**Kick-off: sheet-handling robot**

Our customers still lift sheets from a magazine by hand, turn them and lay them down on the far side of the machine. We will build them a six-axis industrial robot arm on a floor stand, with its own vacuum gripper. Volume is 2,000 a year.

**Performance**
- Payload 25 kg at the tool flange, gripper included. Reach 1,831 mm to the wrist centre.
- Load moments 52 N m on axes 4 and 5, and 32 N m on axis 6.
- Speeds of axes 1 to 6: 210, 210, 265, 420, 420 and 720 degrees a second.
- The waist turns at least 300 degrees. The wrist bends at least 115 degrees each way with the gripper on.
- The gripper carries sheets of up to 7 kg and returns them to the same place within ±0.1 mm.

**Site**
- Dry hall, 5 to 40 °C. No oil or grease may reach the sheets.
- The floor has four M20 anchors on a 460 mm square. The foot may cover 600 x 600 mm.
- Arm, stand and gripper together weigh 360 kg at most.
- The control cabinet exists. It gives three-phase 200 V, 90 V DC for brakes, servo signals and 24 V through two size 16 B plugs. Mean draw is 1 kW. Air comes in an 8 mm tube.

**Safety and upkeep**
- If power or air fails, the arm stays where it is, the sheet stays on the gripper, and the axes keep their position count.
- A runaway of any of the first three axes ends at a mechanical stop, without breaking a main structural part.
- Lines between elbow and tool must not hang where they can catch.
- A wrist motor's plugs can be reached without taking the arm apart.

**Making**
Our works is a foundry with a machine shop. It cannot age-harden castings, and it cannot grind gear teeth after hardening.

## Design

## What the load asks of each axis

Links of 840 mm (upper arm) and 890 mm (forearm), with offsets of 75 mm at the waist and 215 mm at the elbow, reach 75 + 840 + √(215² + 890²) = 1,831 mm.

J2 is the hard axis. At full stretch the payload sits 1.846 m from it: 25 × 9.81 × 1.846 = 453 N m. I estimate the links at 880 N m more, so J2 holds about 1,330 N m.

| Axis | Ratio | Motor speed at target | Torque, continuous / peak | To hold |
|---|---|---|---|---|
| J1 | 36.75 × 86/26 = 121.6 | 4,250 rpm | 980 / 2,450 N m | no weight |
| J2 | 129 | 4,520 rpm | 1,390 / 3,200 N m | 1,330 N m |
| J3 | 101 | 4,460 rpm | 600 / 1,500 N m | load 247 N m, plus links |
| J4 | 10 × 126/22 = 57.3 | 4,010 rpm | 68 / 190 N m | 52 N m |
| J5 | 30 × 43/21 = 61.4 | 4,300 rpm | 77 / 165 N m | 52 to 77 N m |
| J6 | 30 × 44/34 = 38.8 | 4,660 rpm | 36 / 105 N m | 32 N m |

All motors are 5,000 rpm servos with brake, absolute encoder and oil seal. J2's brake holds 18 × 129 = 2,320 N m.

## Where joints and motors go

| Choice | Taken | Rejected, and why |
|---|---|---|
| J2's weight | the reducer carries it | A counterweight 0.4 m behind J2 needs 880 / (9.81 × 0.4) = 224 kg, which breaks the mass limit |
| Upper arm | held on one side | A fork needs a second cheek beyond the J3 motor's end, 185 mm from the middle. The reducers' main bearings already take the tilting load |
| J1 drive | motor beside a hollow reducer | A motor on the axis shuts the centre, so the harness would loop round the outside through 340 degrees |
| Wrist motors | in the forearm | At the elbow they need two nested drive tubes through J4, where as little as 8.5 mm is free round the centre pipe |
| J4's last gear stage | sprung pair | A plain pair has 0.1 mm of play: 0.1/106 × 462 = 0.44 mm at the cups |

## The three main joints

J1 to J3 use bought cycloidal reducers with their own bearings. At J2, twelve M12 screws join reducer and upper arm on a 130 mm circle. With 70 kN each and friction of 0.15 they hold 12 × 70 × 0.15 × 0.065 = 8.2 kN m, against a peak of 3.2.

J1's spur pair has 0.16 mm of play, since its flanks stay unground. Behind the 36.75 ratio this is 0.16 / (86 × 36.75) × 2,293 = 0.12 mm at the cups at full stretch. The pair has no springs, so the controller brings the arm to each place from the same side, and the play always lies the same way.

## Taking the play out of J4

The ring gear is split in two. Six springs of 110 N at 85 mm radius turn the halves against each other with 56 N m, more than the 52 N m load, so each half bears on its own flank of the pinion. Wound springs can be a tenth weak, so they must be sorted to at least 52 / (6 × 0.085) = 102 N. The first stage keeps 0.08 mm of play, which behind a further 10:1 is 0.06 mm at the cups.

## A hollow wrist with two drives

Two 600 W motors drive long shafts and 60:2 hypoid sets on the J5 axis. One wheel tilts the wrist. The other turns the hollow flange through a bevel pair. A crossed-roller bearing of 90 x 115 x 13 carries the wrist from one side, and the other side stays open for a 44 mm tool conduit.

The hypoid pinions' bearings are clamped by screwed cartridges of 7075 aluminium, which grow with the casting. Steel cartridges would lose a further 91 × 45 K × 11e-6 = 0.045 mm of a 0.08 mm squeeze in a warm wrist.

Both drives share the J5 axis, which costs something:
- J6's load reacts on J5: 52 + 32 × 34/44 = 76.7 N m when both moments are full. A spur pair of 42/22 would give J5 only 72 N m continuous, so it has 43/21, which gives 72 × (43/21) / (42/22) = 77.2. Both pairs have centres of 32 mm, and the 43-tooth gear clears J6's by 0.7 mm. The motor could then peak at 177 N m; the controller stops it at 165, for which the wrist's bearings are chosen.
- J6's motor must also follow J5. With J5 at full speed in the adding direction, J6 reaches about 450 degrees a second.

## Pieces and processes at 2,000 a year

| Pieces | Material | Process and what it asks |
|---|---|---|
| Base, turret, upper arm | ductile iron | sand cast, milled; draft, core prints, 6 to 11 mm walls |
| Elbow casing, J4 housing, forearm nose, wrist body | A356 | sand cast, milled |
| Forearm, tilting housing, connector box | A356 | gravity die cast, milled |
| Shoulder, elbow and cable covers | ABS | injection moulded; 3 to 3.5 mm walls |
| Spur gears, countershaft | 16MnCr5 | turned, hobbed, case hardened; J4 ring gear forged first |
| J4 spindle, tool flange, wrist shafts, stop pins | 42CrMo4 | turned; spindle forged first |
| Hubs, carriers, bushes | C45 | turned |
| Seal rings, wrist cover | 6061-T6 | turned |
| Guard, plates, brackets | DC01, S235, 5052 | laser cut, some folded |
| Stand | S235 | cut plates, sawn 70 mm tube, welded |
| Gripper | 6061, 6063, 5052 | milled, sawn, laser cut |
| Gaskets | closed-cell foam | die cut |

Iron goes where stiffness matters near the floor, and aluminium beyond J3, where every kilogram loads J2. The aluminium works as cast, so I set its walls a limit of 45 MPa at the drives' peaks, still to be worked out round the forearm's hatch, and make the M6 link threads 18 mm deep.

## Ending a runaway

J1 and J3 each have a 25 mm pin of 42CrMo4 with a urethane sleeve, which a cast lug or rib meets just past the limit. Tempered to a yield of 900 MPa, the pin bends at 25³/6 × 900 MPa = 2.3 kN m, before the castings should give. It has an M8 thread for pulling it out. J2 lands on a 50 mm urethane buffer. The payload alone can bring it ½ × 25 × (1.846 × 3.67)² = 570 J; what buffer and lugs can take has to be worked out, and if it is too little, J2 needs a stronger stop.

## Lines through six joints

Seven lines pass J1 in a tube of 54 mm bore. Clamps 560 mm apart spread the 170 degrees each way, about 300 degrees a metre. Two trunks and the air line then pass J2 and J3 in 30 mm sleeves, and a breakout at the elbow parts them for the motors.

The tool's four tubes and sensor lead lie in a coil behind the conduit, which slides in the centre pipe as J5 bends. Latching valves, a non-return valve and a normally open ejector keep the vacuum. At 0.6 bar four cups of 47 mm sealing diameter pull 4 × 1,735 × 0.06 = 416 N; a 7 kg sheet weighs 69 N.

## Building and serving it

1. Build turret, J1 gears, reducer and base from below, and bolt them to the stand.
2. Add the J2 reducer, the upper arm, then the elbow with J3.
3. Build J4 and forearm on a bench, wind up the sprung gear, and close the case. The countershaft slides into its rear bearing.
4. Pull in the finished loom. Its contact modules pass every hole and clip into the sockets. Grease J2 and J3, whose ports lie partly under covers, and fit the covers from elbow to base.
5. Build the wrist apart, set its gears with shims, join it to the forearm and plug in its motors.
6. Leak-test the other baths and fill them, fit valves and gripper, and zero the axes.

A forearm hatch shows all four wrist plugs. J4 has a sight glass, and each bath has ports.

## Check against the brief

| Target | Verdict |
|---|---|
| Reach 1,831 mm | met |
| Payload 25 kg | to be tested: J2 needs an estimated 1,330 N m of 1,390, and 1,360 with the load's centre 212 mm from J5 |
| Moments 52 / 52 / 32 N m | met singly by the motors (68, 77, 36); just missed on paper with both wrist moments full: 76.7 N m and about 1 for the head's own weight, against 77.2 continuous, which rests on estimated gear losses; the hypoid set's life at that load is to be tested |
| Speeds | met one axis at a time; missed for J5 and J6 together |
| Waist 300°, bend 115° | met: 340°; 128°, where the controller stops this gripper |
| 7 kg sheets | J5's moment met: 32 N m for the sheet and about 12 for the gripper, of 52; the grip on a sheet turned upright is open until its friction and acceleration are worked out |
| ±0.1 mm | to be tested: J1's spur pair alone has 0.12 mm of play, and the reducers and hypoid sets add theirs |
| 360 kg | not shown: 325 kg is an estimate, within a tenth of the limit; the pieces' weights must be summed, which also settles J2's 880 N m |
| Foot and anchors | met: 520 mm square, 22 mm holes on 460 |
| 16 B plugs, 8 mm air tube | met: two 16 B sockets and an 8 mm push-in inlet |
| 1 kW mean; clean sheets, 5 to 40 °C | to be tested |
| Arm, sheet and count kept | brakes and backup cells fitted; vacuum holding time to be tested |
| Runaway stops | to be tested, J2's after its buffer's sum |
| Tool lines | missed in part: the tubes run open from the valves to the rear of the forearm, and the conduit bows out of the open wrist as J5 folds |
| Wrist plugs | met: all four stand in a 112 x 88 mm hatch |

Other trade-offs:
- The controller must bar poses where arm or tool would meet base or stand.
- It must also keep programmed moves within the J1 reducer's tilting limit of 2,450 N m.
- The countershaft's rear bearing ring may creep on its sliding journal, so that journal is hardened. If it still wears in a test run, the shaft must get the tight fit and the casing the sliding one.
- The forearm casting may keep a small shrinkage pore. First castings will be sectioned.

Next steps. The model that follows has no such covers and no faster J6 motor yet; 1 to 3 hold up its release:
1. Cover the tool's tubes from the valves to the forearm, and the conduit where it bows out of the wrist. How far it bows has to be worked out, and the covers may cost some of J5's 128°.
2. Run a wrist with 78 N m on J5, to see whether motor and hypoid set last. If not, J5 needs larger ones.
3. Ask the buyer whether 450 degrees a second will do for J6 while J5 runs at full speed. If not, J6 needs a motor for (720 × 44/34 + 420) × 30/6 = 6,760 rpm.
4. Measure the ±0.1 mm on the first arm, with each place approached from one side. If it misses, the joint at fault needs less play: J1's pair, for one, springs like J4's.

design.py (build123d, millimetres) builds the pieces and their assembly, and ends with product, the parts list, where each made piece names the folder of its shop programs. Its other words: bodies: what moves as one, the first standing still; joins: how the copies of a body hold; joints: a tree, each at 0 in the pose drawn; couples: gears, screws, belts and cables; cables: drawn only; order: each copy with the way it comes from, and how far; show: about six seconds of the product at work; stands: false if it is held, hung or bolted down; mounted: what a wall, door or bench holds; yearly: how many are made in a year; spec: the ratings, loads, sizes and flows of such a product; drives: what moves each axis; tools: tool points with their payload; tolerances: datums, sizes and fits that matter, by piece. Part 1 of 5:

FILE: design.py
"""Six-axis handling robot, 25 kg payload, 1831 mm reach, on its stand, with valves and a vacuum gripper.

Each link has its own frame: X forward, Y to the robot's left, Z up (upper arm upright, forearm level).
Castings and covers are drawn in the frame of their link, turned pieces about Z.
"""
import math
from collections import defaultdict, namedtuple
from functools import cache

from build123d import *


# ---------------------------------------------------------------- skeleton
STAND_HEIGHT = 600
J2_AT = (75, 425)
UPPER_ARM = 840
ELBOW_RISE = 215
FOREARM = 890
FLANGE_REACH = 90
POSE_J2, POSE_J3, POSE_J5 = 5, 53.5, 31.5

BASE = Pos(0, 0, STAND_HEIGHT) * Rot(0, 0, 180)
ARM = BASE * Pos(J2_AT[0], 0, J2_AT[1]) * Rot(0, POSE_J2, 0)
ELBOW = ARM * Pos(0, 0, UPPER_ARM) * Rot(0, POSE_J3, 0)
FORE = ELBOW * Pos(0, 0, ELBOW_RISE)
HEAD = FORE * Pos(FOREARM, 0, 0) * Rot(0, POSE_J5, 0)

CENTRE = (0, 0)
J3_AT = (0, UPPER_ARM)
J4_AT = (0, ELBOW_RISE)
J5_AT = (FOREARM, 0)

PITCH = {3: 0.5, 4: 0.7, 5: 0.8, 6: 1, 8: 1.25, 10: 1.5, 12: 1.75, 15: 1, 16: 2, 36: 1.5}
CLEAR = {3: 3.4, 4: 4.5, 5: 5.5, 6: 6.6, 8: 9, 10: 11, 12: 13.5, 16: 18}
STOCK = 3  # left on castings for machining
LEAD_IN = 0.5
DRILL_POINT = 140
TIGHT = 0.02  # by which the seat of a pressed outer ring is under size
NIP = 0.2  # by which a clamped ring stands proud of its seat
DOWEL_SLIP = 6.05  # the hole in the piece that is pushed onto the dowels
DOWEL_FREE = 6.15  # the same for a single dowel beside a pilot, which does the centring
LINK_THREAD = 18  # depth of the M6 threads that join the aluminium links


# ---------------------------------------------------------------- drawing aids
def spot(side, uv, level):
    """The point at a level along an axis; uv are the other two coordinates in their order."""
    u, v = uv
    return Vector({"X": (level, u, v), "Y": (u, level, v), "Z": (u, v, level)}[side[-1]])


def sign(side):
    return -1 if side[0] == "-" else 1


def way(side):
    return spot(side, CENTRE, sign(side))


def polar(radius, angle, about=CENTRE):
    return about[0] + radius * math.cos(math.radians(angle)), about[1] + radius * math.sin(math.radians(angle))


def circle_of(count, diameter, start=0.0, about=CENTRE):
    return [polar(diameter / 2, start + 360 * k / count, about) for k in range(count)]


def turned_by(points, angle, at=CENTRE):
    return [polar(math.hypot(*p), math.degrees(math.atan2(p[1], p[0])) + angle, at) for p in points]


def four(width, height, about=CENTRE):
    return [(about[0] + i * width / 2, about[1] + j * height / 2) for i, j in ((1, 1), (-1, 1), (-1, -1), (1, -1))]


def oblong(u0, u1, v0, v1, radius=0):
    return [(u1, v1, radius), (u0, v1, radius), (u0, v0, radius), (u1, v0, radius)]


def centred(width, height, radius=0, about=CENTRE):
    return [(*corner, radius) for corner in four(width, height, about)]


def clipped(width, height, corner, radius=0, about=CENTRE):
    """An oblong with its corners cut off."""
    a, b = width / 2, height / 2
    half = [(a, b - corner), (a - corner, b), (corner - a, b), (-a, b - corner)]
    return [(about[0] + s * u, about[1] + s * v, radius) for s in (1, -1) for u, v in half]


def octagon(flats, corner, radius=0):
    return clipped(flats, flats, corner, radius)


def seat(side, uv, level, turn=0.0):
    """Where a piece stands whose Z points to that side."""
    return Plane(spot(side, uv, level), x_dir=spot(side, polar(1, turn), 0), z_dir=way(side)).location


def inward(corners):
    """The inward normal of each edge of a polygon."""
    points = [Vector(c[0], c[1]) for c in corners]
    edges = list(zip(points, points[1:] + points[:1]))
    hand = math.copysign(1, sum(a.cross(b).Z for a, b in edges))
    return [Vector(0, 0, hand).cross((b - a).normalized()) for a, b in edges], hand


def rounded(corners, inset=0.0):
    """Each corner (u, v, radius) as one point, or as start, middle and end of its arc; inset moves the edges in."""
    normals, hand = inward(corners)
    out = []
    for k, (u, v, radius) in enumerate(corners):
        a, b = normals[k - 1], normals[k]
        mitre = (a + b) / (1 + a.dot(b))
        corner = Vector(u, v) + mitre * inset
        convex = math.copysign(1, a.cross(b).Z * hand)
        r = convex * max(radius - convex * inset, 1)
        arc = [corner + (mitre - n) * r for n in (a, (a + b).normalized(), b)]
        out.append([(p.X, p.Y) for p in (arc if radius else [corner])])
    return out


def outline(axis, level, corners, inset=0.0):
    """The sketch of a polygon with round corners, square to an axis."""
    turns = [[spot(axis, p, level) for p in turn] for turn in rounded(corners, inset)]
    edges = []
    for turn, following in zip(turns, turns[1:] + turns[:1]):
        if len(turn) == 3:
            edges.append(Edge.make_three_point_arc(*turn))
        edges.append(Edge.make_line(turn[-1], following[0]))
    return Face(Wire(edges))


def made_round(corners, radius, about=CENTRE, share=0.97):
    """The same polygon drawn in round a circle, for lofts from faceted to round."""
    normals, _ = inward(corners)
    mitres = [(a + b) * (-radius / (1 + a.dot(b))) for a, b in zip(normals[-1:] + normals, normals)]
    return [(about[0] + m.X, about[1] + m.Y, share * radius) for m in mitres]


def lofted(axis, rows, inset=0.0, ruled=False):
    """A solid through rows of (level, corners) or (level, corners, inset)."""
    return Solid.make_loft([outline(axis, row[0], row[1], inset + sum(row[2:])).outer_wire() for row in rows], ruled or len(rows) == 2)


def prism(axis, corners, start, end, inset=0.0):
    return Solid.extrude(outline(axis, start, corners, inset), spot(axis, CENTRE, end - start))


def drafted(axis, corners, start, end, angle=2.0):
    """A prism that narrows from start to end."""
    return lofted(axis, [(start, corners), (end, corners, abs(end - start) * math.tan(math.radians(angle)))])


def drum(axis, uv, steps):
    """A solid of revolution through steps of (diameter, level)."""
    rim = [(0, steps[0][1]), *steps, (0, steps[-1][1])]
    points = [spot(axis, polar(d / 2, 101, uv), level) for d, level in dict.fromkeys(rim)]
    return Solid.revolve(Face(Wire.make_polygon(points)), 360, Axis(spot(axis, uv, 0), spot(axis, CENTRE, 1)))


def rod(axis, uv, d, start, end):
    return drum(axis, uv, [(d, start), (d, end)])


def half_section(profile):
    """The sketch of a turned piece from (diameter, z) or (diameter, z, chamfer)."""
    return Face(Wire.make_polygon([(d / 2, 0, z) for d, z in chamfered(profile)]))


def chamfered(profile):
    out = []
    for k, (d, z, *size) in enumerate(profile):
        here = Vector(d / 2, z)
        beside = [Vector(p[0] / 2, p[1]) for p in (profile[k - 1], profile[(k + 1) % len(profile)])]
        out += [(round(2 * p.X, 4), round(p.Y, 4)) for p in ([here + (q - here).normalized() * size[0] for q in beside] if size else [here])]
    return out


# ---------------------------------------------------------------- machined features
# A feature is cut from one side, from the level `top` down to `floor`; `raw` is the diameter that it has before.
Cut = namedtuple("Cut", "kind name side at d top floor raw", defaults=[0])


def facing(name, side, corners, level):
    return Cut("face", name, side, corners, 0, level + 2 * STOCK * sign(side), level)


def pocket(name, side, corners, top, floor):
    return Cut("pocket", name, side, corners, 0, top, floor)


def recess(name, side, at, d, top, floor, raw=0):
    return Cut("recess", name, side, [at], d, top, floor, raw)


def bore(name, side, at, d, top, floor, raw=0):
    """A seat to IT7, with a lead-in. Over 100 across it is finished by a circling cutter in place of a boring head"""
    return Cut("bore", name, side, [at], d, top, floor, raw)


def spigot(name, side, at, d, top, floor, raw):
    return Cut("spigot", name, side, [at], d, top, floor, raw)


def drilled(name, side, points, d, top, floor):
    return Cut("drill", name, side, points, d, top, floor)


def counterbored(name, side, points, d, top, floor):
    return Cut("flat", name, side, points, d, top, floor)


def countersunk(name, side, points, d, top):
    return Cut("sink", name, side, points, d, top, top - sign(side) * d / 2)


def tapped(name, side, points, d, top, depth):
    return Cut("tap", name, side, points, d, top, top - sign(side) * depth, round(d - PITCH[d] + 0.01, 1))


def reamed(name, side, points, d, top, depth):
    return Cut("ream", name, side, points, d, top, top - sign(side) * depth, round(d - 0.21, 1))


def jig_reamed(*sizes):
    return reamed(*sizes)._replace(kind="sized")


def zero_mark(side, at, top):
    """One of the two witness marks that stand in line at an axis's zero"""
    return Cut("jig", "zero mark", side, [at], 3, top + sign(side), top - sign(side))


def pilot_depth(cut):
    """How far the drill goes past a thread or a reamed hole."""
    return {"tap": 2 * PITCH.get(cut.d, 0) + 0.5, "ream": 1}.get(cut.kind, 0)


def point_length(d, angle=DRILL_POINT):
    return d / 2 / math.tan(math.radians(angle / 2))


def removed(cut):
    """The solids that a feature takes away."""
    s, d, top, floor = sign(cut.side), cut.d, cut.top, cut.floor
    if cut.kind in ("face", "pocket"):
        return [prism(cut.side, cut.at, top, floor)]
    if cut.kind == "slot":
        (u, start), (_, end) = cut.at
        return [prism(cut.side, oblong(u - d / 2, u + d / 2, start, end), top, floor).fuse(*[rod(cut.side, at, d, top, floor) for at in cut.at])]
    if cut.kind == "spigot":
        stays = drum(cut.side, cut.at[0], [(d - 2 * LEAD_IN, top), (d, top - s * LEAD_IN), (d, floor)])
        return [rod(cut.side, cut.at[0], cut.raw, top, floor).cut(stays)]
    deep = floor - s * pilot_depth(cut)
    steps = {
        "bore": [(d + 2 * LEAD_IN, top), (d, top - s * LEAD_IN), (d, floor)],
        "sink": [(d, top), (0, floor)],
        "drill": [(d, top), (d, floor), (0, floor - s * point_length(d))],
        "jig": [(d, top), (d, floor), (0, floor - s * point_length(d, 118))],
        "sized": [(d, top), (d, floor), (cut.raw, floor), (0, floor - s * point_length(cut.raw, 118))],
        "tap": [(d, top), (d, floor), (cut.raw, floor), (cut.raw, deep), (0, deep - s * point_length(cut.raw))],
    }.get(cut.kind.replace("ream", "tap"), [(d, top), (d, floor)])
    return [drum(cut.side, at, steps) for at in cut.at]


def machine(cuts):
    """Cuts the features from the part that is being built."""
    if cuts:
        add([solid for cut in cuts for solid in removed(cut)], mode=Mode.SUBTRACT)


# ---------------------------------------------------------------- bought drives, by their catalogue sizes
Motor = namedtuple("Motor", "flange corner pilot circle screw plate stack brake length shaft collar shaft_end key tip_screw power signal")  # the last two: the sockets' threads
MAIN_MOTOR = Motor(130, 13, 110, 145, 8, 12, 122, 152, 185, 24, 10, 50, 8, 8, 23, 17)
ELBOW_MOTOR = MAIN_MOTOR._replace(stack=102, brake=132, length=165)
WRIST_MOTOR = Motor(60, 4, 50, 70, 4, 7, 70, 92, 116, 11, 13, 25, 4, 4, 12, 8)
BEND_MOTOR = WRIST_MOTOR._replace(stack=96, brake=118, length=142)

# Cycloidal reducers, levels from the seat of the case's flange: the spigot's end, the flange, the case's end, the output face.
Reducer = namedtuple("Reducer", "outside body output inner flange end face case_bolts case_screw output_bolts output_screw dowel")
J1_BOLT_START = 135 / 7  # the pinion lies between two bolts
J1_REDUCER = Reducer(250, 200, 184, -14, 22, 54, 58, circle_of(14, 233, J1_BOLT_START), 10, circle_of(9, 140), 12, (-70, 0))  # RV-100C size
J2_REDUCER = Reducer(238, 200, 184, -24, 20, 76, 80, circle_of(16, 219, 11.25), 8, circle_of(12, 130, 15), 12, (0, 65))  # RV-160N size
J3_REDUCER = Reducer(183, 150, 136, -20, 18, 46, 50, circle_of(12, 167, 15), 8, circle_of(9, 104, 30), 10, (0, 52))  # RV-60N size

# The stops of J1 and J3: a tough pin with a urethane sleeve on its end, which a cast lug meets just past the controller's limit. A drive's peak leaves it straight.
# In a crash it bends at 2340 N m, before the castings give, and is renewed. On J1 it gives at 48 kN and takes 1.8 kJ, on J3 at 71 kN and takes 0.56 kJ in 4.5 degrees:
# the energy of links, rated payload and rotor at full speed
STOP_PIN, STOP_PIN_LENGTH, STOP_NECK, STOP_SLEEVE, STOP_HEIGHT = 25, 112, 20, 30, 22


def motor_bolts(motor, at=CENTRE, turn=0):
    return circle_of(4, motor.circle, 45 + turn, at)


def square(side, radius, at, turn):
    return [(*corner, radius) for corner in circle_of(4, side * math.sqrt(2), 45 + turn, at)]


def about(points, at):
    return [(at[0] + u, at[1] + v) for u, v in points]


Teeth = namedtuple("Teeth", "module count")
J1_PINION, J1_WHEEL = Teeth(2, 26), Teeth(2, 86)
MOTOR_PINION, J4_WHEEL = Teeth(1, 22), Teeth(1, 126)
J4_PINION, J4_RING = Teeth(1.25, 17), Teeth(1.25, 170)
J5_PINION, J5_WHEEL, J6_GEAR = Teeth(1, 21), Teeth(1, 43), Teeth(1, 36)
BEVEL_PINION, BEVEL_WHEEL = Teeth(2, 34), Teeth(2, 44)
J1_CYCLOID, J2_RATIO, J3_RATIO, HYPOID = 36.75, 129, 101, 30


def centres(a, b):
    return a.module * (a.count + b.count) / 2


# ---------------------------------------------------------------- base
FOOT, FOOT_THICK, FOOT_CORNER = 343, 24, 36
FOOT_SEAT, FOOT_PAD = 16, [(186, 186), (114, 186), (114, 148), (148, 114), (186, 114)]  # the corners are milled down for the bolts
FOOT_BOLTS = four(286, 286)
BASE_WALL = 11
BASE_PLAN = [(u, v, 14) for u, v in ((163, 90), (102, 150), (-102, 150), (-163, 90), (-163, -90), (-102, -150), (102, -150), (163, -90))]
BASE_ROWS = [(10, BASE_PLAN), (156, made_round(BASE_PLAN, 147))]
COLLAR_D, COLLAR_TOP = 284, 219
J1_SEAT = 200
DECK_TOP, DECK_UNDER = J1_SEAT - J1_REDUCER.face, 124
J1_SEAL_AT = 148
TUNNEL_END, TUNNEL_HALF, TUNNEL_TOP = -200, 108, 116
BOX_BOLTS = four(184, 60, (0, 58))
PORT_FACE, PORT_AT = 153, (-16, 74)
PORT_SCREWS = about([(-35, 0), (35, 0)], PORT_AT)
J1_STOP_RADIUS, J1_STOP_SEAT, J1_STOP_FOOT = 160, 155, COLLAR_TOP - 2 - STOP_PIN_LENGTH
TUNNEL_FLOOR, BASE_CLAMP_AT, BASE_EARTH_AT = 12, (-162, -43), (-84, 52)
WELL_PLUGS = circle_of(4, 248, 45)  # they take the fixture's screws, and are then plugged
WELL_FLOOR = 161  # what gets into the well runs out through the collar
J1_DRAIN_AT, J1_DRAIN_SEAT, J1_DRAIN_RADIUS = (0, 134), -145, 97  # new grease goes down through the reducer, and the old leaves here


def port_pad():
    return drafted("Z", oblong(PORT_AT[0] - 46, PORT_AT[0] + 46, 100, PORT_FACE + 14, 4), 10, PORT_AT[1] + 39, 1.5)


@cache
def base_skin():
    with BuildPart() as tunnel:
        add(drafted("Z", oblong(TUNNEL_END - 5.5, -40, -TUNNEL_HALF, TUNNEL_HALF), -STOCK, TUNNEL_TOP, 1.5))
        fillet(tunnel.edges().group_by(Axis.Z)[-1].sort_by(Axis.Y)[::3], 24)
    with BuildPart() as skin:
        add(drafted("Z", centred(FOOT, FOOT, FOOT_CORNER), -STOCK, FOOT_THICK))
        fillet(skin.edges().group_by(Axis.Z)[-1], 3)
        add(lofted("Z", BASE_ROWS))
        add(drum("Z", CENTRE, [(COLLAR_D + 3, 150), (COLLAR_D, COLLAR_TOP)]))
        add(tunnel.part)
        add(port_pad())
        add(drafted("Z", oblong(116, J1_STOP_RADIUS + 27, -30, 30, 26), -STOCK, J1_STOP_SEAT + STOCK, 1.2))
    return skin.part


@cache
def base_room():
    """The hollow, with the prints that carry its core"""
    with BuildPart() as room:
        add(lofted("Z", [(-30, BASE_PLAN, 2), (-STOCK, BASE_PLAN), (DECK_UNDER - 2, made_round(BASE_PLAN, 147, share=0.8))], BASE_WALL, ruled=True))
        add(drum("Z", CENTRE, [(62, 100), (62, DECK_TOP + STOCK), (176, DECK_TOP + STOCK), (178, DECK_TOP + 6), (200, DECK_TOP + 6), (212, WELL_FLOOR),
                               (262, WELL_FLOOR), (265, COLLAR_TOP), (262, COLLAR_TOP + 25)]))
        revolve(half_section([(222, 110), (268, 110), (266, 149, 3), (230, 149, 2)]), Axis.Z)
        add(prism("Y", oblong(-12, 12, DECK_UNDER - 3, 155, 6), -108, -150), mode=Mode.SUBTRACT)
        add(prism("X", oblong(-80, 80, TUNNEL_FLOOR, TUNNEL_TOP - BASE_WALL, 16), TUNNEL_END - 20, -60))
        add(port_pad() & prism("Z", oblong(-100, 100, PORT_FACE, 200), FOOT_THICK, 120))
        add(rod("Y", PORT_AT, 36, 120, PORT_FACE + 2))
        add(drafted("Z", oblong(TUNNEL_END - 45, TUNNEL_END - 1, -86, 86), -STOCK, TUNNEL_TOP - 6, 1))
    return room.part


BASE_CUTS = [
    tapped("fixture holes", "+Z", WELL_PLUGS, 6, WELL_FLOOR, 15),
    *[drilled("drains", side, [(0, WELL_FLOOR + 3.5)], CLEAR[6], -COLLAR_D / 2 - 2, -130) for side in ("-X", "-Y")],
    facing("foot", "-Z", oblong(TUNNEL_END - 8, 190, -174, 174), 0),
    counterbored("reducer bolt seats", "-Z", J1_REDUCER.output_bolts, 22, DECK_UNDER - 4, DECK_UNDER),
    drilled("foot holes", "-Z", FOOT_BOLTS, CLEAR[16], 0, FOOT_THICK + 1),
    recess("well", "+Z", CENTRE, 230, 163, J1_SEAL_AT + 11, 200),
    bore("seal seat", "+Z", CENTRE, 220, J1_SEAL_AT + 11, J1_SEAL_AT, 198),
    recess("case relief", "+Z", CENTRE, 206, J1_SEAL_AT + 1, DECK_TOP + 3, 174),
    bore("carrier seat", "+Z", CENTRE, J1_REDUCER.output, DECK_TOP + 3, DECK_TOP, 60),
    bore("cable tube seat", "+Z", CENTRE, 76, DECK_TOP, DECK_TOP - 5, 60),
    drilled("reducer bolt holes", "+Z", J1_REDUCER.output_bolts, CLEAR[12], DECK_TOP, DECK_UNDER - 1),
    *[pocket("foot bolt seat", "+Z", [(*corner, 11) for corner in turned_by(FOOT_PAD, 90 * k)], FOOT_THICK + 1, FOOT_SEAT) for k in range(4)],
    counterbored("stop pin seat", "+Z", [(J1_STOP_RADIUS, 0)], 32, J1_STOP_SEAT + 4, J1_STOP_SEAT),
    reamed("stop pin hole", "+Z", [(J1_STOP_RADIUS, 0)], STOP_PIN, J1_STOP_SEAT, J1_STOP_SEAT - J1_STOP_FOOT),
    reamed("dowel hole", "+Z", [J1_REDUCER.dowel], DOWEL_FREE, DECK_TOP, 8),
    *[pocket("box face", side, oblong(TUNNEL_END - 24, TUNNEL_END, -122, 122, 11), top, TUNNEL_TOP / 2 - sign(side) / 2)
        for side, top in (("-Z", 0), ("+Z", TUNNEL_TOP))],
    tapped("box threads", "-X", BOX_BOLTS, 6, TUNNEL_END, 14),
    tapped("cover threads", "+Y", PORT_SCREWS, 5, PORT_FACE, 10),
    pocket("grease plug seat", "+Z", oblong(-24, 24, J1_DRAIN_SEAT - 24, J1_DRAIN_SEAT, 11), 158, J1_DRAIN_AT[1] - 10),
    drilled("grease way", "+Z", [(0, -J1_DRAIN_RADIUS)], CLEAR[6], DECK_TOP + 3, J1_DRAIN_AT[1]),
    tapped("grease outlet", "-Y", [J1_DRAIN_AT], 10, J1_DRAIN_SEAT, 14),
    drilled("grease outlet", "-Y", [J1_DRAIN_AT], 8.5, J1_DRAIN_SEAT, 3 - J1_DRAIN_RADIUS)._replace(kind="jig"),
    tapped("harness threads", "-Z", [BASE_CLAMP_AT], 6, 0, TUNNEL_FLOOR + 3),
    tapped("harness threads", "-Z", [BASE_EARTH_AT], 4, DECK_UNDER - 2, 7),
    zero_mark("+X", (0, J1_STOP_SEAT - 5), J1_STOP_RADIUS + 24),
]


def make_base():
    with BuildPart() as base:
        add(base_skin())
        add(base_room(), mode=Mode.SUBTRACT)
        machine(BASE_CUTS)
    return base.part


BOX_REAR = -263
BOX_FRONT_PLAN, BOX_REAR_PLAN = oblong(-107, 107, 8, 141, 10), oblong(-109, 109, 6, 168, 10)
BOX_ROWS = [(TUNNEL_END + 2, BOX_FRONT_PLAN), (BOX_REAR - 2, BOX_REAR_PLAN)]
# Connector plate and forearm cover are screwed down on metal, and squeeze a gasket of closed-cell foam by 30% in its rebate
GASKET, GASKET_REBATE = 2, 1.4
BOX_MIDDLE = (0, 86.5)
BOX_MOUTH, PLATE_SCREWS = centred(206, 149, 36, BOX_MIDDLE), four(200, 143, BOX_MIDDLE)
BOX_PLUGS = [(-60, 126), (60, 126)]  # they take the fixture's screws, and are then plugged


@cache
def box_skin():
    return lofted("X", BOX_ROWS)


@cache
def box_room():
    with BuildPart() as room:
        add(lofted("X", [(TUNNEL_END - 9, oblong(-100, 100, 15, 137, 12)), (BOX_REAR - 2, BOX_MOUTH)]))
        add(drafted("X", BOX_MOUTH, BOX_REAR - 2, BOX_REAR - 22, 5))
        add(drafted("X", oblong(-78, 78, 24, 100, 16), TUNNEL_END - 12, TUNNEL_END + 20, 3))
    return room.part


BOX_CUTS = [
    facing("plate face", "-X", oblong(-111, 111, 4, 170), BOX_REAR),
    counterbored("screw seats", "-X", BOX_BOLTS, 12, BOX_REAR, TUNNEL_END - 8),
    tapped("plate threads", "-X", PLATE_SCREWS, 5, BOX_REAR, 9),
    tapped("fixture holes", "-X", BOX_PLUGS, 6, TUNNEL_END - 9, 14),
    pocket("gasket rebate", "-X", clipped(232, 176, 39, 11, BOX_MIDDLE), BOX_REAR, BOX_REAR + GASKET_REBATE),
    pocket("base face", "+X", oblong(-120, 120, -6, TUNNEL_TOP + 2, 11), TUNNEL_END + STOCK, TUNNEL_END),
    drilled("screw holes", "+X", BOX_BOLTS, CLEAR[6], TUNNEL_END, TUNNEL_END - 10),
]


def make_connector_box():
    with BuildPart() as box:
        add(box_skin())
        add(box_room(), mode=Mode.SUBTRACT)
        machine(BOX_CUTS)
    return box.part


# ---------------------------------------------------------------- turret and shoulder cover
FLOOR_UNDER, FLOOR_TOP = 221, 262
FLOOR_PLAN = [(163, 0, 80), (138, 88, 60), (22, 169, 60), (-152, 165, 24), (-193, 96, 30), (-201, 0, 20), (-178, -52, 30), (-10, -86, 90),
        (138, -52, 30)]
J2_SEAT, J2_MOTOR_SEAT, SEAM = -50, 0, 2
J1_MOTOR_ANGLE, J1_MOTOR_TURN, J1_MOTOR_SEAT = 135, 12, 283
J1_MOTOR_AT = polar(centres(J1_PINION, J1_WHEEL), J1_MOTOR_ANGLE)
J1_MOTOR_PAD = square(132, 12, J1_MOTOR_AT, J1_MOTOR_TURN)
J1_GEAR_AT, J1_ROOF, SUN_FOOT = 234, 254, J1_SEAT - 24  # 6 of iron stay under the pinion's pocket
# The centre gear's two 6814 bearings are pressed onto the sun gear. Their outer rings slide into H7 seats in turret and carrier, between two shoulders
SUN_BEARING_D, SUN_END_PLAY = 90, 0.3
TURRET_WALL, COVER_WALL = 10, 3.5
# Side outlines of the shoulder, from the J2 seat to the crown: chin, breast, crease, brow, nape, tail, waist, heel.
SHOULDER_BACK = [(128, 250, 0), (213, 372, 150), (187, 491, 100), (123, 548, 100), (-150, 540, 70), (-212, 488, 20), (-172, 345, 60), (-158, 250, 0)]
SHOULDER_SEAM = [(148, 250, 0), (212, 372, 170), (192, 484, 26), (126, 553, 100), (-170, 551, 110), (-240, 490, 26), (-199, 345, 60), (-180, 250, 0)]
SHOULDER_ROWS = [
    (0, SHOULDER_SEAM),
    (70, [(138, 250, 0), (198, 372, 170), (184, 482, 26), (112, 550.5, 110), (-165, 548.5, 110), (-234, 490, 26), (-191, 345, 60), (-172, 250, 0)]),
    (140, [(104, 250, 0), (168, 372, 160), (162, 479, 26), (84, 548, 130), (-152, 546, 110), (-220, 494, 26), (-170, 345, 60), (-150, 250, 0)]),
    (210, [(44, 250, 0), (122, 372, 140), (127, 477, 26), (42, 543, 150), (-122, 541, 110), (-186, 499, 26), (-124, 345, 60), (-104, 250, 0)]),
]
CROWN_AT, CROWN_Y, CROWN_UPRIGHT, CROWN_LEVEL, CROWN_BLEND = (20, 438), 201, 400, 900, 20
COVER_HEM = [(230, 240, 0), (230, FLOOR_TOP + 1, 0), (143, FLOOR_TOP + 1, 0), (140, 291, 4), (86, 325, 20), (50, 351, 14), (-260, 358, 0),
        (-260, 240, 0)]
COVER_SCREWS = [("+X", (46, 408)), ("+X", (46, 354)), ("+Z", (26, 22)), ("-X", (22, 430))]
GUARD_FACE = 158
GUARD_SCREWS = [(-10, 274), (-120, 274)]
J2_BUFFER_AT, J2_BUFFER_D, J2_BUFFER_SEAT = (-24, 160), 50, -84
J2_LUGS = [polar(162, angle, J2_AT) for angle in (213.4, 283.6)]
EYE_AT, EYE_SEAT = (96, -13), 548
HARNESS_HOLE_AT, HARNESS_HOLE = (44, 284), 40
TURRET_CLAMPS, TURRET_CLAMP_SEAT = [polar(98, 157, J2_AT), polar(101, 45, J2_AT)], -9  # behind and before the J2 motor, in blind holes over its grease chamber
J1_GREASE_AT, J1_GREASE_SEAT = (-22, 250), 153
J1_VENT_AT, J2_GREASE_AT = (66, 36), polar(77, 90, J2_AT)
GUARD_POSTS = [(109, 84), (-175, 16)]  # they back the guard's free ends
DOG_WIDTH, DOG_END, DOG_BUTTRESS = 22, J1_SEAT + 4, 56  # the lug that meets the J1 stop, and its root, which passes over the pin
# J1's acceleration tips the J2 wall sideways: a solid pillar under the J2 seat and its haunch lead that into the floor
PILLAR_REAR, PILLAR_TOP, HAUNCH_FRONT, HAUNCH_TOP, HAUNCH_TOE = 88, 385, 144, 334, 36
HAUNCH_LANE = 34  # the harness passes beside the haunch
FLOOR_DRAINS = [(-174, 62), (-170, 100), (66, 120), (122, 62)]  # they also take the fixture's screws


@cache
def cover_screw_seats():
    """The plane on the cover's flank under each screw's head."""
    flanks, seats = lofted("Y", SHOULDER_ROWS), []
    for side, at in COVER_SCREWS:
        place, normal = max(flanks.find_intersection_points(Axis(spot(side, at, 0), way(side))), key=lambda hit: hit[0].dot(way(side)))
        seats.append(Plane(place, z_dir=normal))
    return seats


def cover_lugs():
    """The three lugs round the J2 seat run back inside the hood to its ring, which feeds them as they freeze"""
    ribs = [prism("Y", link_outline(*[(p.X, p.Z) for p in (s.origin + s.z_dir * 4, s.origin - s.z_dir * 13)], 16), -40, s.origin.Y + 9)
            for s in cover_screw_seats()]
    within = lofted("Y", SHOULDER_ROWS, COVER_WALL + 0.1)
    roots = [rib & turret_hood(TURRET_WALL / 2) for rib in ribs[:3]]
    return [rib & within for rib in ribs] + roots


def gable(low, high, near_fall=4.5):
    """Gives draft to the level faces of a casting that is parted on Y = 0."""
    return prism("X", [(0, low, 0), (200, low + 4.5, 0), (200, high - near_fall, 0), (0, high, 0), (-200, high - 4.5, 0), (-200, low + 4.5, 0)],
            -300, 300)


@cache
def turret_hood(inset=0.0):
    return lofted("Y", [(J2_SEAT + 1, SHOULDER_BACK), (0, SHOULDER_SEAM), (SEAM, SHOULDER_SEAM, 0.1)], inset, ruled=True)


@cache
def turret_bosses():
    """The J2 wall's haunch, pads for the J1 motor and the cable tube's seal, and lugs for guard and cover"""
    haunch = [(-20, FLOOR_TOP - 4, 0), (HAUNCH_TOE, FLOOR_TOP - 4, 0), (J2_MOTOR_SEAT, HAUNCH_TOP, 0), (-20, HAUNCH_TOP, 0)]
    return [prism("X", haunch, PILLAR_REAR, HAUNCH_FRONT),
            prism("Z", square(126, 14, J1_MOTOR_AT, J1_MOTOR_TURN), FLOOR_TOP - 4, J1_MOTOR_SEAT + STOCK),
            drum("Z", CENTRE, [(106, J1_ROOF), (106, J1_ROOF + 10), (84, J1_ROOF + 24)]),
            *[prism("Y", centred(18, 24, 4, (x, z - 3)), 136, GUARD_FACE) for x, z in GUARD_SCREWS],
            *[rod("Z", at, 16, FLOOR_TOP - 4, FLOOR_TOP + 26) for at in GUARD_POSTS],
            prism("Y", centred(22, 26, 4, (EYE_AT[0], EYE_SEAT - 14)), -30, -1), *cover_lugs()]


@cache
def turret_skin():
    with BuildPart() as skin:
        add(lofted("Z", [(FLOOR_UNDER, made_round(FLOOR_PLAN, 138, (3, 5))), (FLOOR_TOP - 8, FLOOR_PLAN, 1), (FLOOR_TOP, FLOOR_PLAN)], ruled=True))
        add(gable(FLOOR_UNDER + 0.2, FLOOR_TOP, 0), mode=Mode.INTERSECT)
        add(rod("Z", CENTRE, 256, J1_SEAT - 6, FLOOR_UNDER + 4) & gable(J1_SEAT - 5.4, 300))
        add(drum("Z", CENTRE, [(198, FLOOR_UNDER), (198, J1_ROOF - 3), (182, J1_ROOF + 4), (140, J1_ROOF + 6)]))
        add(turret_hood())
        add(turret_bosses())
        add(drum("Y", J2_AT, [(238, J2_SEAT - STOCK), (240, J2_SEAT + 4)]))
        add([drum("Y", at, [(28, J2_SEAT - 28), (32, J2_SEAT + 4)]) for at in J2_LUGS])
        for width, end, reach in ((DOG_WIDTH, DOG_END, 25), (DOG_BUTTRESS, FLOOR_UNDER + 0.5, 26)):
            dog = oblong(-J1_STOP_RADIUS - reach, -J1_STOP_RADIUS + (15 if end < COLLAR_TOP else 30), end, FLOOR_TOP - 6, 3)
            add(lofted("Y", [(y, dog, abs(y) / 30) for y in (-width / 2, 0, width / 2)], ruled=True))
    return skin.part


@cache
def turret_room():
    """Motor bay, gear chamber and reducer seat, with their prints"""
    with BuildPart() as room:
        add(lofted("Y", [(J2_SEAT + 1, SHOULDER_BACK), (0, SHOULDER_SEAM), (SEAM + 1, SHOULDER_SEAM, 0.1)], TURRET_WALL, ruled=True))
        add(lofted("Y", [(SEAM, SHOULDER_SEAM, 1), (66, SHOULDER_SEAM, 4)]))
        add(prism("Y", oblong(-300, 300, FLOOR_TOP, 600), J2_SEAT + TURRET_WALL + 2, 60), mode=Mode.INTERSECT)
        add(prism("Z", FLOOR_PLAN, FLOOR_TOP, 300) & gable(200, 298) & prism("Y", oblong(-300, 300, 200, 300), SEAM, 200))
        add(drum("Y", J2_AT, [(240, J2_SEAT), (240, -22), (216, TURRET_CLAMP_SEAT), (176, TURRET_CLAMP_SEAT), (168, J2_MOTOR_SEAT + STOCK)]), mode=Mode.SUBTRACT)
        add(prism("Y", oblong(75, 140, 240, 350), J2_SEAT, -16), mode=Mode.SUBTRACT)
        add(prism("Y", oblong(PILLAR_REAR, 300, 240, PILLAR_TOP), J2_SEAT, J2_MOTOR_SEAT), mode=Mode.SUBTRACT)
        add(drum("Y", polar(24, 48, J2_AT), [(248, J2_SEAT), (244, -14)]), mode=Mode.SUBTRACT)
        add(turret_bosses(), mode=Mode.SUBTRACT)
        add(drum("Z", CENTRE, [(184, 160), (184, J1_ROOF - 5), (176, J1_ROOF - 1.6), (56, J1_ROOF - 1.6), (56, J1_ROOF + 42)]) & gable(165, 310))
        add(drum("Z", J1_MOTOR_AT, [(50, J1_GEAR_AT + 1), (55, J1_MOTOR_SEAT + 10)]))
        add(drum("Y", J2_AT, [(186, J2_SEAT - 30), (190, J2_SEAT - STOCK), (180, J2_SEAT + 28), (102, J2_SEAT + 28), (102, 20)]))
    return room.part


TURRET_CUTS = [
    drilled("drains", "+Z", FLOOR_DRAINS, CLEAR[6], FLOOR_TOP, FLOOR_UNDER - 1),
    facing("J1 seat", "-Z", centred(260, 260), J1_SEAT),
    bore("J1 pilot", "-Z", CENTRE, J1_REDUCER.body, J1_SEAT, J1_SEAT + 15, 182),
    recess("gear relief", "-Z", CENTRE, 100, J1_ROOF - 2, J1_ROOF, 54),
    bore("bearing seat", "-Z", CENTRE, SUN_BEARING_D, J1_ROOF, J1_ROOF + 10 + SUN_END_PLAY, 54),
    recess("bearing relief", "-Z", CENTRE, 82, J1_ROOF + 10, J1_ROOF + 11, 54),
    bore("seal seat", "-Z", CENTRE, 72, J1_ROOF + 11, J1_ROOF + 20, 54),
    tapped("J1 threads", "-Z", J1_REDUCER.case_bolts, 10, J1_SEAT, 16),
    recess("J2 seat", "-Y", J2_AT, 246, J2_SEAT - 4, J2_SEAT, 186),
    bore("J2 pilot", "-Y", J2_AT, J2_REDUCER.body, J2_SEAT, J2_SEAT + 25, 178),
    tapped("J2 threads", "-Y", about(J2_REDUCER.case_bolts, J2_AT), 8, J2_SEAT, 17),
    counterbored("harness hole", "-Y", [HARNESS_HOLE_AT], HARNESS_HOLE, J2_SEAT, J2_SEAT + 14),
    recess("J2 motor seat", "+Y", J2_AT, 176, J2_MOTOR_SEAT + 4, J2_MOTOR_SEAT, 100),
    bore("J2 motor pilot", "+Y", J2_AT, MAIN_MOTOR.pilot, J2_MOTOR_SEAT, J2_SEAT + 27, 100),
    tapped("J2 motor threads", "+Y", motor_bolts(MAIN_MOTOR, J2_AT), 8, J2_MOTOR_SEAT, 15),
    tapped("J2 grease inlet", "+Y", [J2_GREASE_AT], 6, J2_MOTOR_SEAT, 10),
    drilled("J2 grease way", "+Y", [J2_GREASE_AT], 5, J2_MOTOR_SEAT, J2_SEAT + 26),
    tapped("clamp threads", "+Y", TURRET_CLAMPS, 6, TURRET_CLAMP_SEAT, 9.5),
    tapped("guard threads", "+Y", GUARD_SCREWS, 5, GUARD_FACE, 10),
    counterbored("grease plug seat", "+Y", [J1_GREASE_AT], 18, 170, J1_GREASE_SEAT),
    tapped("grease inlet", "+Y", [J1_GREASE_AT], 10, J1_GREASE_SEAT, 14),
    drilled("grease way", "+Y", [J1_GREASE_AT], 8.5, J1_GREASE_SEAT, 80),  # into the gear chamber
    pocket("J1 motor seat", "+Z", [*J1_MOTOR_PAD[:2], (-134, 20, 12), (-40, 20, 12), J1_MOTOR_PAD[3]], J1_MOTOR_SEAT + 10, J1_MOTOR_SEAT),
    counterbored("J1 motor seat under the hood", "+Z", [(x, 31) for x in (-118, -94, -70)], 50, J1_MOTOR_SEAT + 4, J1_MOTOR_SEAT),
    bore("J1 motor pilot", "+Z", J1_MOTOR_AT, MAIN_MOTOR.pilot, J1_MOTOR_SEAT, J1_MOTOR_SEAT - 7, 50),
    recess("pinion pocket", "+Z", J1_MOTOR_AT, 60, J1_MOTOR_SEAT - 7, J1_GEAR_AT - 4),
    counterbored("screw relief", "+Z", [J1_MOTOR_AT], 18, J1_GEAR_AT - 4, J1_GEAR_AT - 9),
    tapped("J1 motor threads", "+Z", motor_bolts(MAIN_MOTOR, J1_MOTOR_AT, J1_MOTOR_TURN), 8, J1_MOTOR_SEAT, 12),  # one stands over the bearing seat
    counterbored("vent plug seat", "+Z", [J1_VENT_AT], 14, FLOOR_TOP + 1, FLOOR_TOP - 2),
    tapped("vent", "+Z", [J1_VENT_AT], 6, FLOOR_TOP - 2, 12),
    counterbored("eye seat", "+Z", [EYE_AT], 26, EYE_SEAT + 12, EYE_SEAT),
    tapped("eye thread", "+Z", [EYE_AT], 10, EYE_SEAT, 19.5),
    zero_mark("+X", (0, 257), 157),
    zero_mark("+X", (J2_SEAT + 8, J2_AT[1]), 201),
]
COVER_THREAD = tapped("cover thread", "+Z", [CENTRE], 5, -3, 11)


def make_turret():
    with BuildPart() as turret:
        add(turret_skin())
        add(turret_room(), mode=Mode.SUBTRACT)
        machine(TURRET_CUTS)
        add([s.location * removed(COVER_THREAD)[0] for s in cover_screw_seats()], mode=Mode.SUBTRACT)
    return turret.part


@cache
def shoulder_body(inset=0.0):
    """The shoulder's lofted flanks under their doubly curved crown."""
    x, z = CROWN_AT
    pivot = CROWN_Y - CROWN_LEVEL
    arc = [polar(CROWN_UPRIGHT - inset, angle, (CROWN_Y - CROWN_UPRIGHT, z)) for angle in (-32, 0, 32)]
    with BuildPart() as body:
        with BuildSketch(Plane.YZ.offset(x)) as crown:
            with BuildLine():
                ThreePointArc(*arc)
                Polyline(arc[2], (-20, arc[2][1]), (-20, arc[0][1]), arc[0])
            make_face()
        upright = Axis((x, pivot, 0), (0, 0, 1))
        revolve(crown.sketch.rotate(upright, -25), upright, 50)
        add(lofted("Y", SHOULDER_ROWS, inset), mode=Mode.INTERSECT)
        ridge = body.faces().sort_by(SortBy.AREA)[-2:].sort_by(Axis.Y)[-1].edges().sort_by(Axis.Z)[1:]
        fillet(ridge, CROWN_BLEND - inset)
    return body.part


@cache
def shoulder_room():
    """All that the core of the mould forms: the inside, the open hem and the seam."""
    return [shoulder_body(COVER_WALL), prism("Y", COVER_HEM, -5, 230), prism("Y", oblong(-300, 300, 200, 600), -5, SEAM + 0.6)]


def make_shoulder_cover():
    with BuildPart() as cover:
        add(shoulder_body())
        for room in shoulder_room():
            add(room, mode=Mode.SUBTRACT)
        add([s.location * rod("Z", CENTRE, CLEAR[5], 1, -6) for s in cover_screw_seats()], mode=Mode.SUBTRACT)
    return cover.part


# ---------------------------------------------------------------- upper arm
ARM_PARTING, ARM_WALL, ARM_EDGE = -140, 6, 24
# height, back, front, near face, far face, radius of the near back edge, which clears turret, base and gear case until the stops have given
ARM_ROWS = [(0, -112, 106, -77, -182, 34), (105, -149, 76, -85, -182, 34), (210, -169, 44, -97, -182, 34), (315, -180, 19, -102, -181, 34),
            (420, -183, 4, -102, -179, 35), (525, -178, -1, -99, -176, 40), (630, -161, 5, -94, -172, 45), (735, -132, 30, -86, -167, 40),
            (840, -90, 76, -78, -162, 34)]
J2_HUB_FACE, J2_HUB_WEB, J2_HUB_END = J2_SEAT - J2_REDUCER.flange - 2, -148, -186
J3_SEAT = -40
J3_HUB_FACE, J3_HUB_WEB, J3_HUB_END = J3_SEAT - J3_REDUCER.flange - 2, -106, -171
HUB_POCKET, CAP_SCREWS, GREASE_PORTS = 162, circle_of(4, 178, 45), circle_of(2, 36, 0)
CORE_HOLE_AT, CORE_HOLE_D, CORE_HOLE_FACE = (-70, 622), 44, -95
ARM_PADS = [([(-131, 577), (-141, 530)], -93), ([(-141, 372), (-137, 322)], -97)]
ARM_HOLLOW = [(200, 88), (200, 752), (30, 752), (30, 790), (-36, 790), (-36, 752), (-62, 752), (-90, 800), (-200, 800), (-200, 50), (-84, 50),
        (-56, 88), (-38, 88), (-38, 50), (25, 50), (25, 88)]
OPTION_STOP_AT = (-69, 152)
ARM_CLAMPS, ARM_CLAMP_RISE = [((-5, 42), J2_HUB_WEB - 2), (polar(39, 250, J3_AT), J3_HUB_WEB - 2)], 26
ARM_DRAINS = [OPTION_STOP_AT, *circle_of(2, 20, 90, CORE_HOLE_AT)]
J3_STOP_AT, J3_STOP_SEAT, J3_STOP_FOOT, J3_STOP_POST = (-70, 745), -85, J3_SEAT - 2 - STOP_PIN_LENGTH, 44  # the post joins both walls and the hub
# The robot is lifted with J2 at -35 and J3 at 80, by one sling on the turret's eye and one on an M10 eye that is screwed into this pad for the lift
SLING_PAD = UPPER_ARM + 106


def arm_section(back, front, near, far, back_edge):
    lean = 0.035
    a, b = lean * (near - ARM_PARTING), lean * (ARM_PARTING - far)
    return [(front, ARM_PARTING, 0), (front - a, near, ARM_EDGE), (back + a, near, back_edge), (back, ARM_PARTING, 0),
            (back + b, far, ARM_EDGE - 6), (front - b, far, ARM_EDGE - 6)]


def link_outline(a, b, width):
    """A pad with round ends through two points."""
    angle = math.degrees(math.atan2(b[1] - a[1], b[0] - a[0]))
    reach = width / math.sqrt(2)
    return [(*polar(reach, angle + turn, end), 0.45 * width) for end, turn in ((b, 45), (a, 135), (a, 225), (b, 315))]


def arm_limb(inset=0.0):
    return lofted("Z", [(z, arm_section(*sizes)) for z, *sizes in ARM_ROWS], inset)


@cache
def arm_skin():
    with BuildPart() as skin:
        add(arm_limb())
        add(drum("Y", CENTRE, [(237, J2_HUB_FACE + STOCK), (242, ARM_PARTING - 1), (238, -158), (230, -173), (220, -184), (210, J2_HUB_END - STOCK)]))
        add(drum("Y", J3_AT, [(192, J3_HUB_FACE + STOCK), (202, ARM_PARTING - 1), (199, J3_HUB_END - STOCK)]))
        add([drafted("Y", link_outline(*holes, 30), -107, face + 2, 12) for holes, face in ARM_PADS])
        add(drafted("Y", link_outline(J2_BUFFER_AT, OPTION_STOP_AT, 50), -102, J2_BUFFER_SEAT + 2, 10))
        add(drum("Y", J3_STOP_AT, [(J3_STOP_POST + 10, J3_STOP_SEAT - 6), (J3_STOP_POST, J3_STOP_SEAT + 2)]))
        add(lofted("Y", [(ARM_PARTING + y, oblong(-16, 16, SLING_PAD - 16, SLING_PAD, 3), abs(y) / 40) for y in (-14, 0, 14)], ruled=True))
    return skin.part

@cache
def arm_room():
    """The hollow that takes the harness, and both hubs' pockets, with their prints"""
    with BuildPart() as room:
        add(arm_limb(ARM_WALL))
        add(drum("Y", CENTRE, [(234, -60), (234, -92), (218, -100), (218, -138), (190, J2_HUB_WEB - 2)]), mode=Mode.SUBTRACT)
        add(drum("Y", J3_AT, [(186, -60), (186, -96), (166, J3_HUB_WEB - 2)]), mode=Mode.SUBTRACT)
        add(prism("Y", [(*corner, 0) for corner in ARM_HOLLOW], -200, -60), mode=Mode.INTERSECT)
        add([prism("Y", link_outline(*holes, 20), face, face - 19) for holes, face in ARM_PADS], mode=Mode.SUBTRACT)
        add(prism("Y", link_outline(J2_BUFFER_AT, OPTION_STOP_AT, 28), J2_BUFFER_SEAT, J2_BUFFER_SEAT - 28), mode=Mode.SUBTRACT)
        add(rod("Y", J3_STOP_AT, J3_STOP_POST, J3_STOP_SEAT, J3_HUB_END), mode=Mode.SUBTRACT)
        for at, web, end in ((CENTRE, J2_HUB_WEB, J2_HUB_END), (J3_AT, J3_HUB_WEB, J3_HUB_END)):
            add(drum("Y", at, [(HUB_POCKET - 4, web - 2), (HUB_POCKET, end - STOCK), (HUB_POCKET - 4, end - 30)]))
        add(drum("Y", J3_AT, [(150, J3_HUB_WEB - 4), (182, J3_HUB_WEB - 14), (182, J3_HUB_END + 20), (150, J3_HUB_END + 10)])
            & prism("Y", oblong(-100, 100, UPPER_ARM - 76, UPPER_ARM + 76), J3_HUB_WEB, J3_HUB_END))
        add(drum("Y", CORE_HOLE_AT, [(CORE_HOLE_D - 4, -120), (CORE_HOLE_D - 7, -65)]))
    return room.part


def arm_sockets():
    """The reducers' recesses as they are cast."""
    return [drum("Y", at, [(r.body, face + STOCK + 1), (r.output - 8, level - r.face + STOCK), (70, level - r.face + STOCK),
            (62, level - r.face - 5)])
            for at, r, level, face in ((CENTRE, J2_REDUCER, J2_SEAT, J2_HUB_FACE), (J3_AT, J3_REDUCER, J3_SEAT, J3_HUB_FACE))]


def hub_cuts(joint, at, r, level, face, web, end):
    output, bolts = level - r.face, about(r.output_bolts, at)
    return [
        recess(f"{joint} hub face", "+Y", at, r.outside + 14, face + 4, face, r.body - 6),
        bore(f"{joint} seal seat", "+Y", at, r.body + 20, face, face - 11, r.body - 14),
        recess(f"{joint} case relief", "+Y", at, r.body + 4, face - 11, output + 3, r.output - 10),
        bore(f"{joint} carrier seat", "+Y", at, r.output, output + 3, output, 66),
        drilled(f"{joint} bolt holes", "+Y", bolts, CLEAR[r.output_screw], output, web - 3),
        jig_reamed(f"{joint} dowel hole", "+Y", about([r.dowel], at), DOWEL_FREE, output, 8),
        recess(f"{joint} cap face", "-Y", at, 220, end - 4, end, HUB_POCKET - 4),
        counterbored(f"{joint} bolt seats", "-Y", bolts, 21, web - 4, web),
        tapped("grease ports", "-Y", about(GREASE_PORTS, at), 6, web - 2, 18),
        tapped(f"{joint} cap threads", "-Y", about(CAP_SCREWS, at), 5, end, 9),
    ]


ARM_CUTS = [
    *hub_cuts("J2", CENTRE, J2_REDUCER, J2_SEAT, J2_HUB_FACE, J2_HUB_WEB, J2_HUB_END),
    *hub_cuts("J3", J3_AT, J3_REDUCER, J3_SEAT, J3_HUB_FACE, J3_HUB_WEB, J3_HUB_END),
    *[pocket("equipment pad", "+Y", link_outline(*holes, 30), face + 3, face) for holes, face in ARM_PADS],
    *[tapped("equipment threads", "+Y", holes, 6, face, 12) for holes, face in ARM_PADS],
    recess("stop seat", "+Y", J2_BUFFER_AT, J2_BUFFER_D + 6, J2_BUFFER_SEAT + 3, J2_BUFFER_SEAT),
    tapped("stop thread", "+Y", [J2_BUFFER_AT], 12, J2_BUFFER_SEAT, 19),
    tapped("spare stop thread", "+Y", [OPTION_STOP_AT], 12, J2_BUFFER_SEAT + 2, 19),
    drilled("drains", "+Y", [OPTION_STOP_AT], CLEAR[6], J2_BUFFER_SEAT + 2, J2_BUFFER_SEAT - 30),
    drilled("drains", "-Y", ARM_DRAINS, CLEAR[6], -183, -163),
    recess("buffer seat", "+Y", J3_STOP_AT, 36, J3_STOP_SEAT + 3, J3_STOP_SEAT),
    jig_reamed("stop pin hole", "+Y", [J3_STOP_AT], STOP_PIN, J3_STOP_SEAT, J3_STOP_SEAT - J3_STOP_FOOT),
    *[tapped("clamp thread", "-Y", [at], 6, web, 10) for at, web in ARM_CLAMPS],
    recess("plug seat", "+Y", CORE_HOLE_AT, CORE_HOLE_D + 10, CORE_HOLE_FACE + 4, CORE_HOLE_FACE, CORE_HOLE_D - 8),
    recess("core hole", "+Y", CORE_HOLE_AT, CORE_HOLE_D, CORE_HOLE_FACE, CORE_HOLE_FACE - 9, CORE_HOLE_D - 8),
    tapped("sling eye thread", "+Z", [(0, ARM_PARTING)], 10, SLING_PAD, 18),
    zero_mark("+X", (J2_HUB_FACE - 6, 0), 119),
    zero_mark("-X", (J3_HUB_FACE - 6, UPPER_ARM), -96.5),
]


def make_upper_arm():
    with BuildPart() as arm:
        add(arm_skin())
        add(arm_sockets(), mode=Mode.SUBTRACT)
        add(arm_room(), mode=Mode.SUBTRACT)
        machine(ARM_CUTS)
    return arm.part


# ---------------------------------------------------------------- elbow
J3_MOTOR_SEAT, HOOD_REAR, HOOD_END, HOOD_WALL = 20, -93, 128, 10
HOOD_PLAN = [(80, 103, 4), (HOOD_REAR, 103, 40), (HOOD_REAR, -87, 40), (52, -87, 4)]
NECK_PLAN = [(140, 108, 0), (20, 96, 0), (20, -86, 0), (84, -80, 60), (178, -42, 12), (178, 40, 0)]
KEEL_PLAN = [(173, 40, 0), (128, 40, 0), (136, -10, 20), (96, -69, 3), (173, -39, 8)]
CASE_REAR, CASE_FLOOR, CASE_SPLIT, CASE_CREASE, CASE_NOSE = 114, 124, 174, 188, 274
CASE_HALF = 118
CASE_PLAN = [(0, 335, 0), (49, 333, 14), (118, 264, 14), (118, 64, 14), (80, 22, 14), (0, 20, 0), (-42, 22, 14), (-78, 58, 14), (-78, 126, 8),
        (-118, 166, 14), (-118, 264, 14), (-49, 333, 14)]
CONE_PLAN = [(49, 333, 14), (118, 264, 14), (118, 188, 14), (36, 136, 14), (-60, 128, 14), (-118, 166, 14), (-118, 264, 14), (-49, 333, 14)]
COUNTER_AT = (0, ELBOW_RISE - centres(J4_PINION, J4_RING))
J4_MOTOR_ANGLE, J4_MOTOR_SEAT = 4, 184
J4_MOTOR_AT = polar(centres(MOTOR_PINION, J4_WHEEL), J4_MOTOR_ANGLE, COUNTER_AT)
CASE_BOLTS = [*[polar(119, angle - 22.5, J4_AT) for angle in range(0, 270, 45)], (74, 36), (-60, 52)]
CASE_DOWELS = [(106, 148), (-42, 33)]
ELBOW_COVER_SCREWS = [(181, 184), (148, 84)]
VALVE_PAD, VALVE_SCREWS = 108, [(60, 20), (60, 90), (-42, 20), (-42, 90)]
# One rib joins both faces of the J3 stop. The pin gives when it presses a face with 85 MPa and shears the rib's root with 11
STOP_RIB_RADII, STOP_RIB_ANGLES, STOP_RIB_TOP = (100, 136), (-38.6, 57.4), J3_SEAT - STOP_HEIGHT
CASE_RELIEF = 17  # the case's far rear edge is cut back, to clear the upper arm while the pin bends
# With the forearm level, J4's 860 ml of oil stand at the middle of the glass, over the lowest balls of both spindle bearings
SIGHT_GLASS_AT, SIGHT_GLASS_SEAT = (156, 186), 2 - CASE_HALF
J4_DRAIN_AT, J4_DRAIN_SEAT = (148, 35), -47  # at the bottom of the sump
J3_GREASE_AT, J3_GREASE_SEAT = (0, -13), 100
BAY_WALL, BAY_HOLE_AT, BAY_HOLE_D = 28, (230, 64), 44  # the motors' plugs pass it one by one
BAY_PLAN = [(180, 160), (272, 145), (302, 121), (305, 79), (280, 57), (206, 22), (180, 22)]
J4_VENTS, NECK_HOLES, HOOD_DRAINS = circle_of(4, 170, 45, J4_AT), [(104, -30), (104, 44), (112, 4)], four(52, 28, (9, 96))  # for the fixtures' screws
HOOD_TIES = four(28, 56, (100, -14))
HOOD_THREAD_AT = (67, 96)
J4_BEARINGS = (178, 242)
J4_OIL_AT, J4_OIL_SEAT = (212, 284), 71  # sunk into the cone all round, over a boss inside
BREAKOUT_SCREWS, BREAKOUT_SEAT, BREAKOUT_LENGTH = circle_of(2, 60, 30, BAY_HOLE_AT), BAY_WALL - 9, 60


def stop_rib():
    start, end = STOP_RIB_ANGLES
    quarter = (end - start) / 4
    inner, outer = ([(*polar(r, start), 5), *[(*polar(r / math.cos(math.radians(quarter)), angle), 0.85 * r) for angle in (start + quarter, end - quarter)],
                     (*polar(r, end), 5)] for r in STOP_RIB_RADII)
    return lofted("Y", [(0, outer + inner[::-1], -1.1), (STOP_RIB_TOP, outer + inner[::-1], 0.5)])


@cache
def elbow_skin():
    with BuildPart() as case:
        add(lofted("X", [(CASE_REAR - 4, CASE_PLAN, 20), (CASE_FLOOR + 6, CASE_PLAN), (CASE_SPLIT + 8, CASE_PLAN)], ruled=True))
        add(prism("Z", [(CASE_REAR - 1, 0, 0), (CASE_REAR + 2, 130, 0), (CASE_SPLIT + 2, 130, 0), (CASE_SPLIT + 5, 0, 0), (CASE_SPLIT + 2, -130, 0),
                (CASE_REAR + 2, -130, 0)], 0, 350), mode=Mode.INTERSECT)
        add(prism("Z", [(100, CASE_RELIEF - 100, 0), (150, CASE_RELIEF - 150, 0), (100, -150, 0)], 0, 350), mode=Mode.SUBTRACT)
    with BuildPart() as skin:
        add(lofted("Y", [(J3_SEAT + 6, HOOD_PLAN, 3), (0, HOOD_PLAN), (HOOD_END, HOOD_PLAN, 2.5)], ruled=True))
        bay = oblong(HOOD_REAR, 140, -87, 103, 40)
        add(lofted("Y", [(3, bay, HOOD_WALL + 4), (HOOD_END + 1, bay, HOOD_WALL + 1)]), mode=Mode.SUBTRACT)
        add(drum("Y", CENTRE, [(184, J3_SEAT - STOCK), (185.8, 0), (170, 2)]))
        add(drafted("Y", centred(132, 132, 14), 0, J3_MOTOR_SEAT + STOCK))
        add(lofted("Y", [(J3_SEAT + 2, NECK_PLAN, 1.5), (0, NECK_PLAN), (10, NECK_PLAN, 0.5)], ruled=True))
        add(drafted("Y", KEEL_PLAN, 0, 72, 1.5))
        add(drafted("Y", [(163, 12, 9), (124, 12, 9), (124, -50, 9), (163, -35, 9)], J3_SEAT, -8, 6), mode=Mode.SUBTRACT)
        add(case.part)
        add([drafted("Y", oblong(x - 13, x + 13, 94, VALVE_PAD + 5, 4), 0, 104, 1.2) for x in (VALVE_SCREWS[0][0], VALVE_SCREWS[2][0])])
        add(stop_rib())
    return skin.part


@cache
def elbow_room():
    """The J4 gear chamber and the J3 grease chamber, with their prints"""
    with BuildPart() as room:
        add(drum("X", J4_AT, [(0, 82), (92, 85), (92, CASE_FLOOR), (198, CASE_FLOOR), (221, CASE_FLOOR + 11.5), (221, 205), (0, 211)]))
        add(drum("X", COUNTER_AT, [(128, 133), (136, 137), (136, 200), (0, 204)]))
        add(lofted("Y", [(0, oblong(127, 198, 50, 138, 6)), (102, oblong(130, 194, 62, 134, 6))]).cut(rod("X", COUNTER_AT, 46, 120, 133)))
        add(drum("Y", CENTRE, [(136, J3_SEAT - 30), (140, J3_SEAT - STOCK), (132, J3_SEAT + 34), (102, J3_SEAT + 34), (102, J3_MOTOR_SEAT + STOCK),
                (99, 48)]))
    return room.part
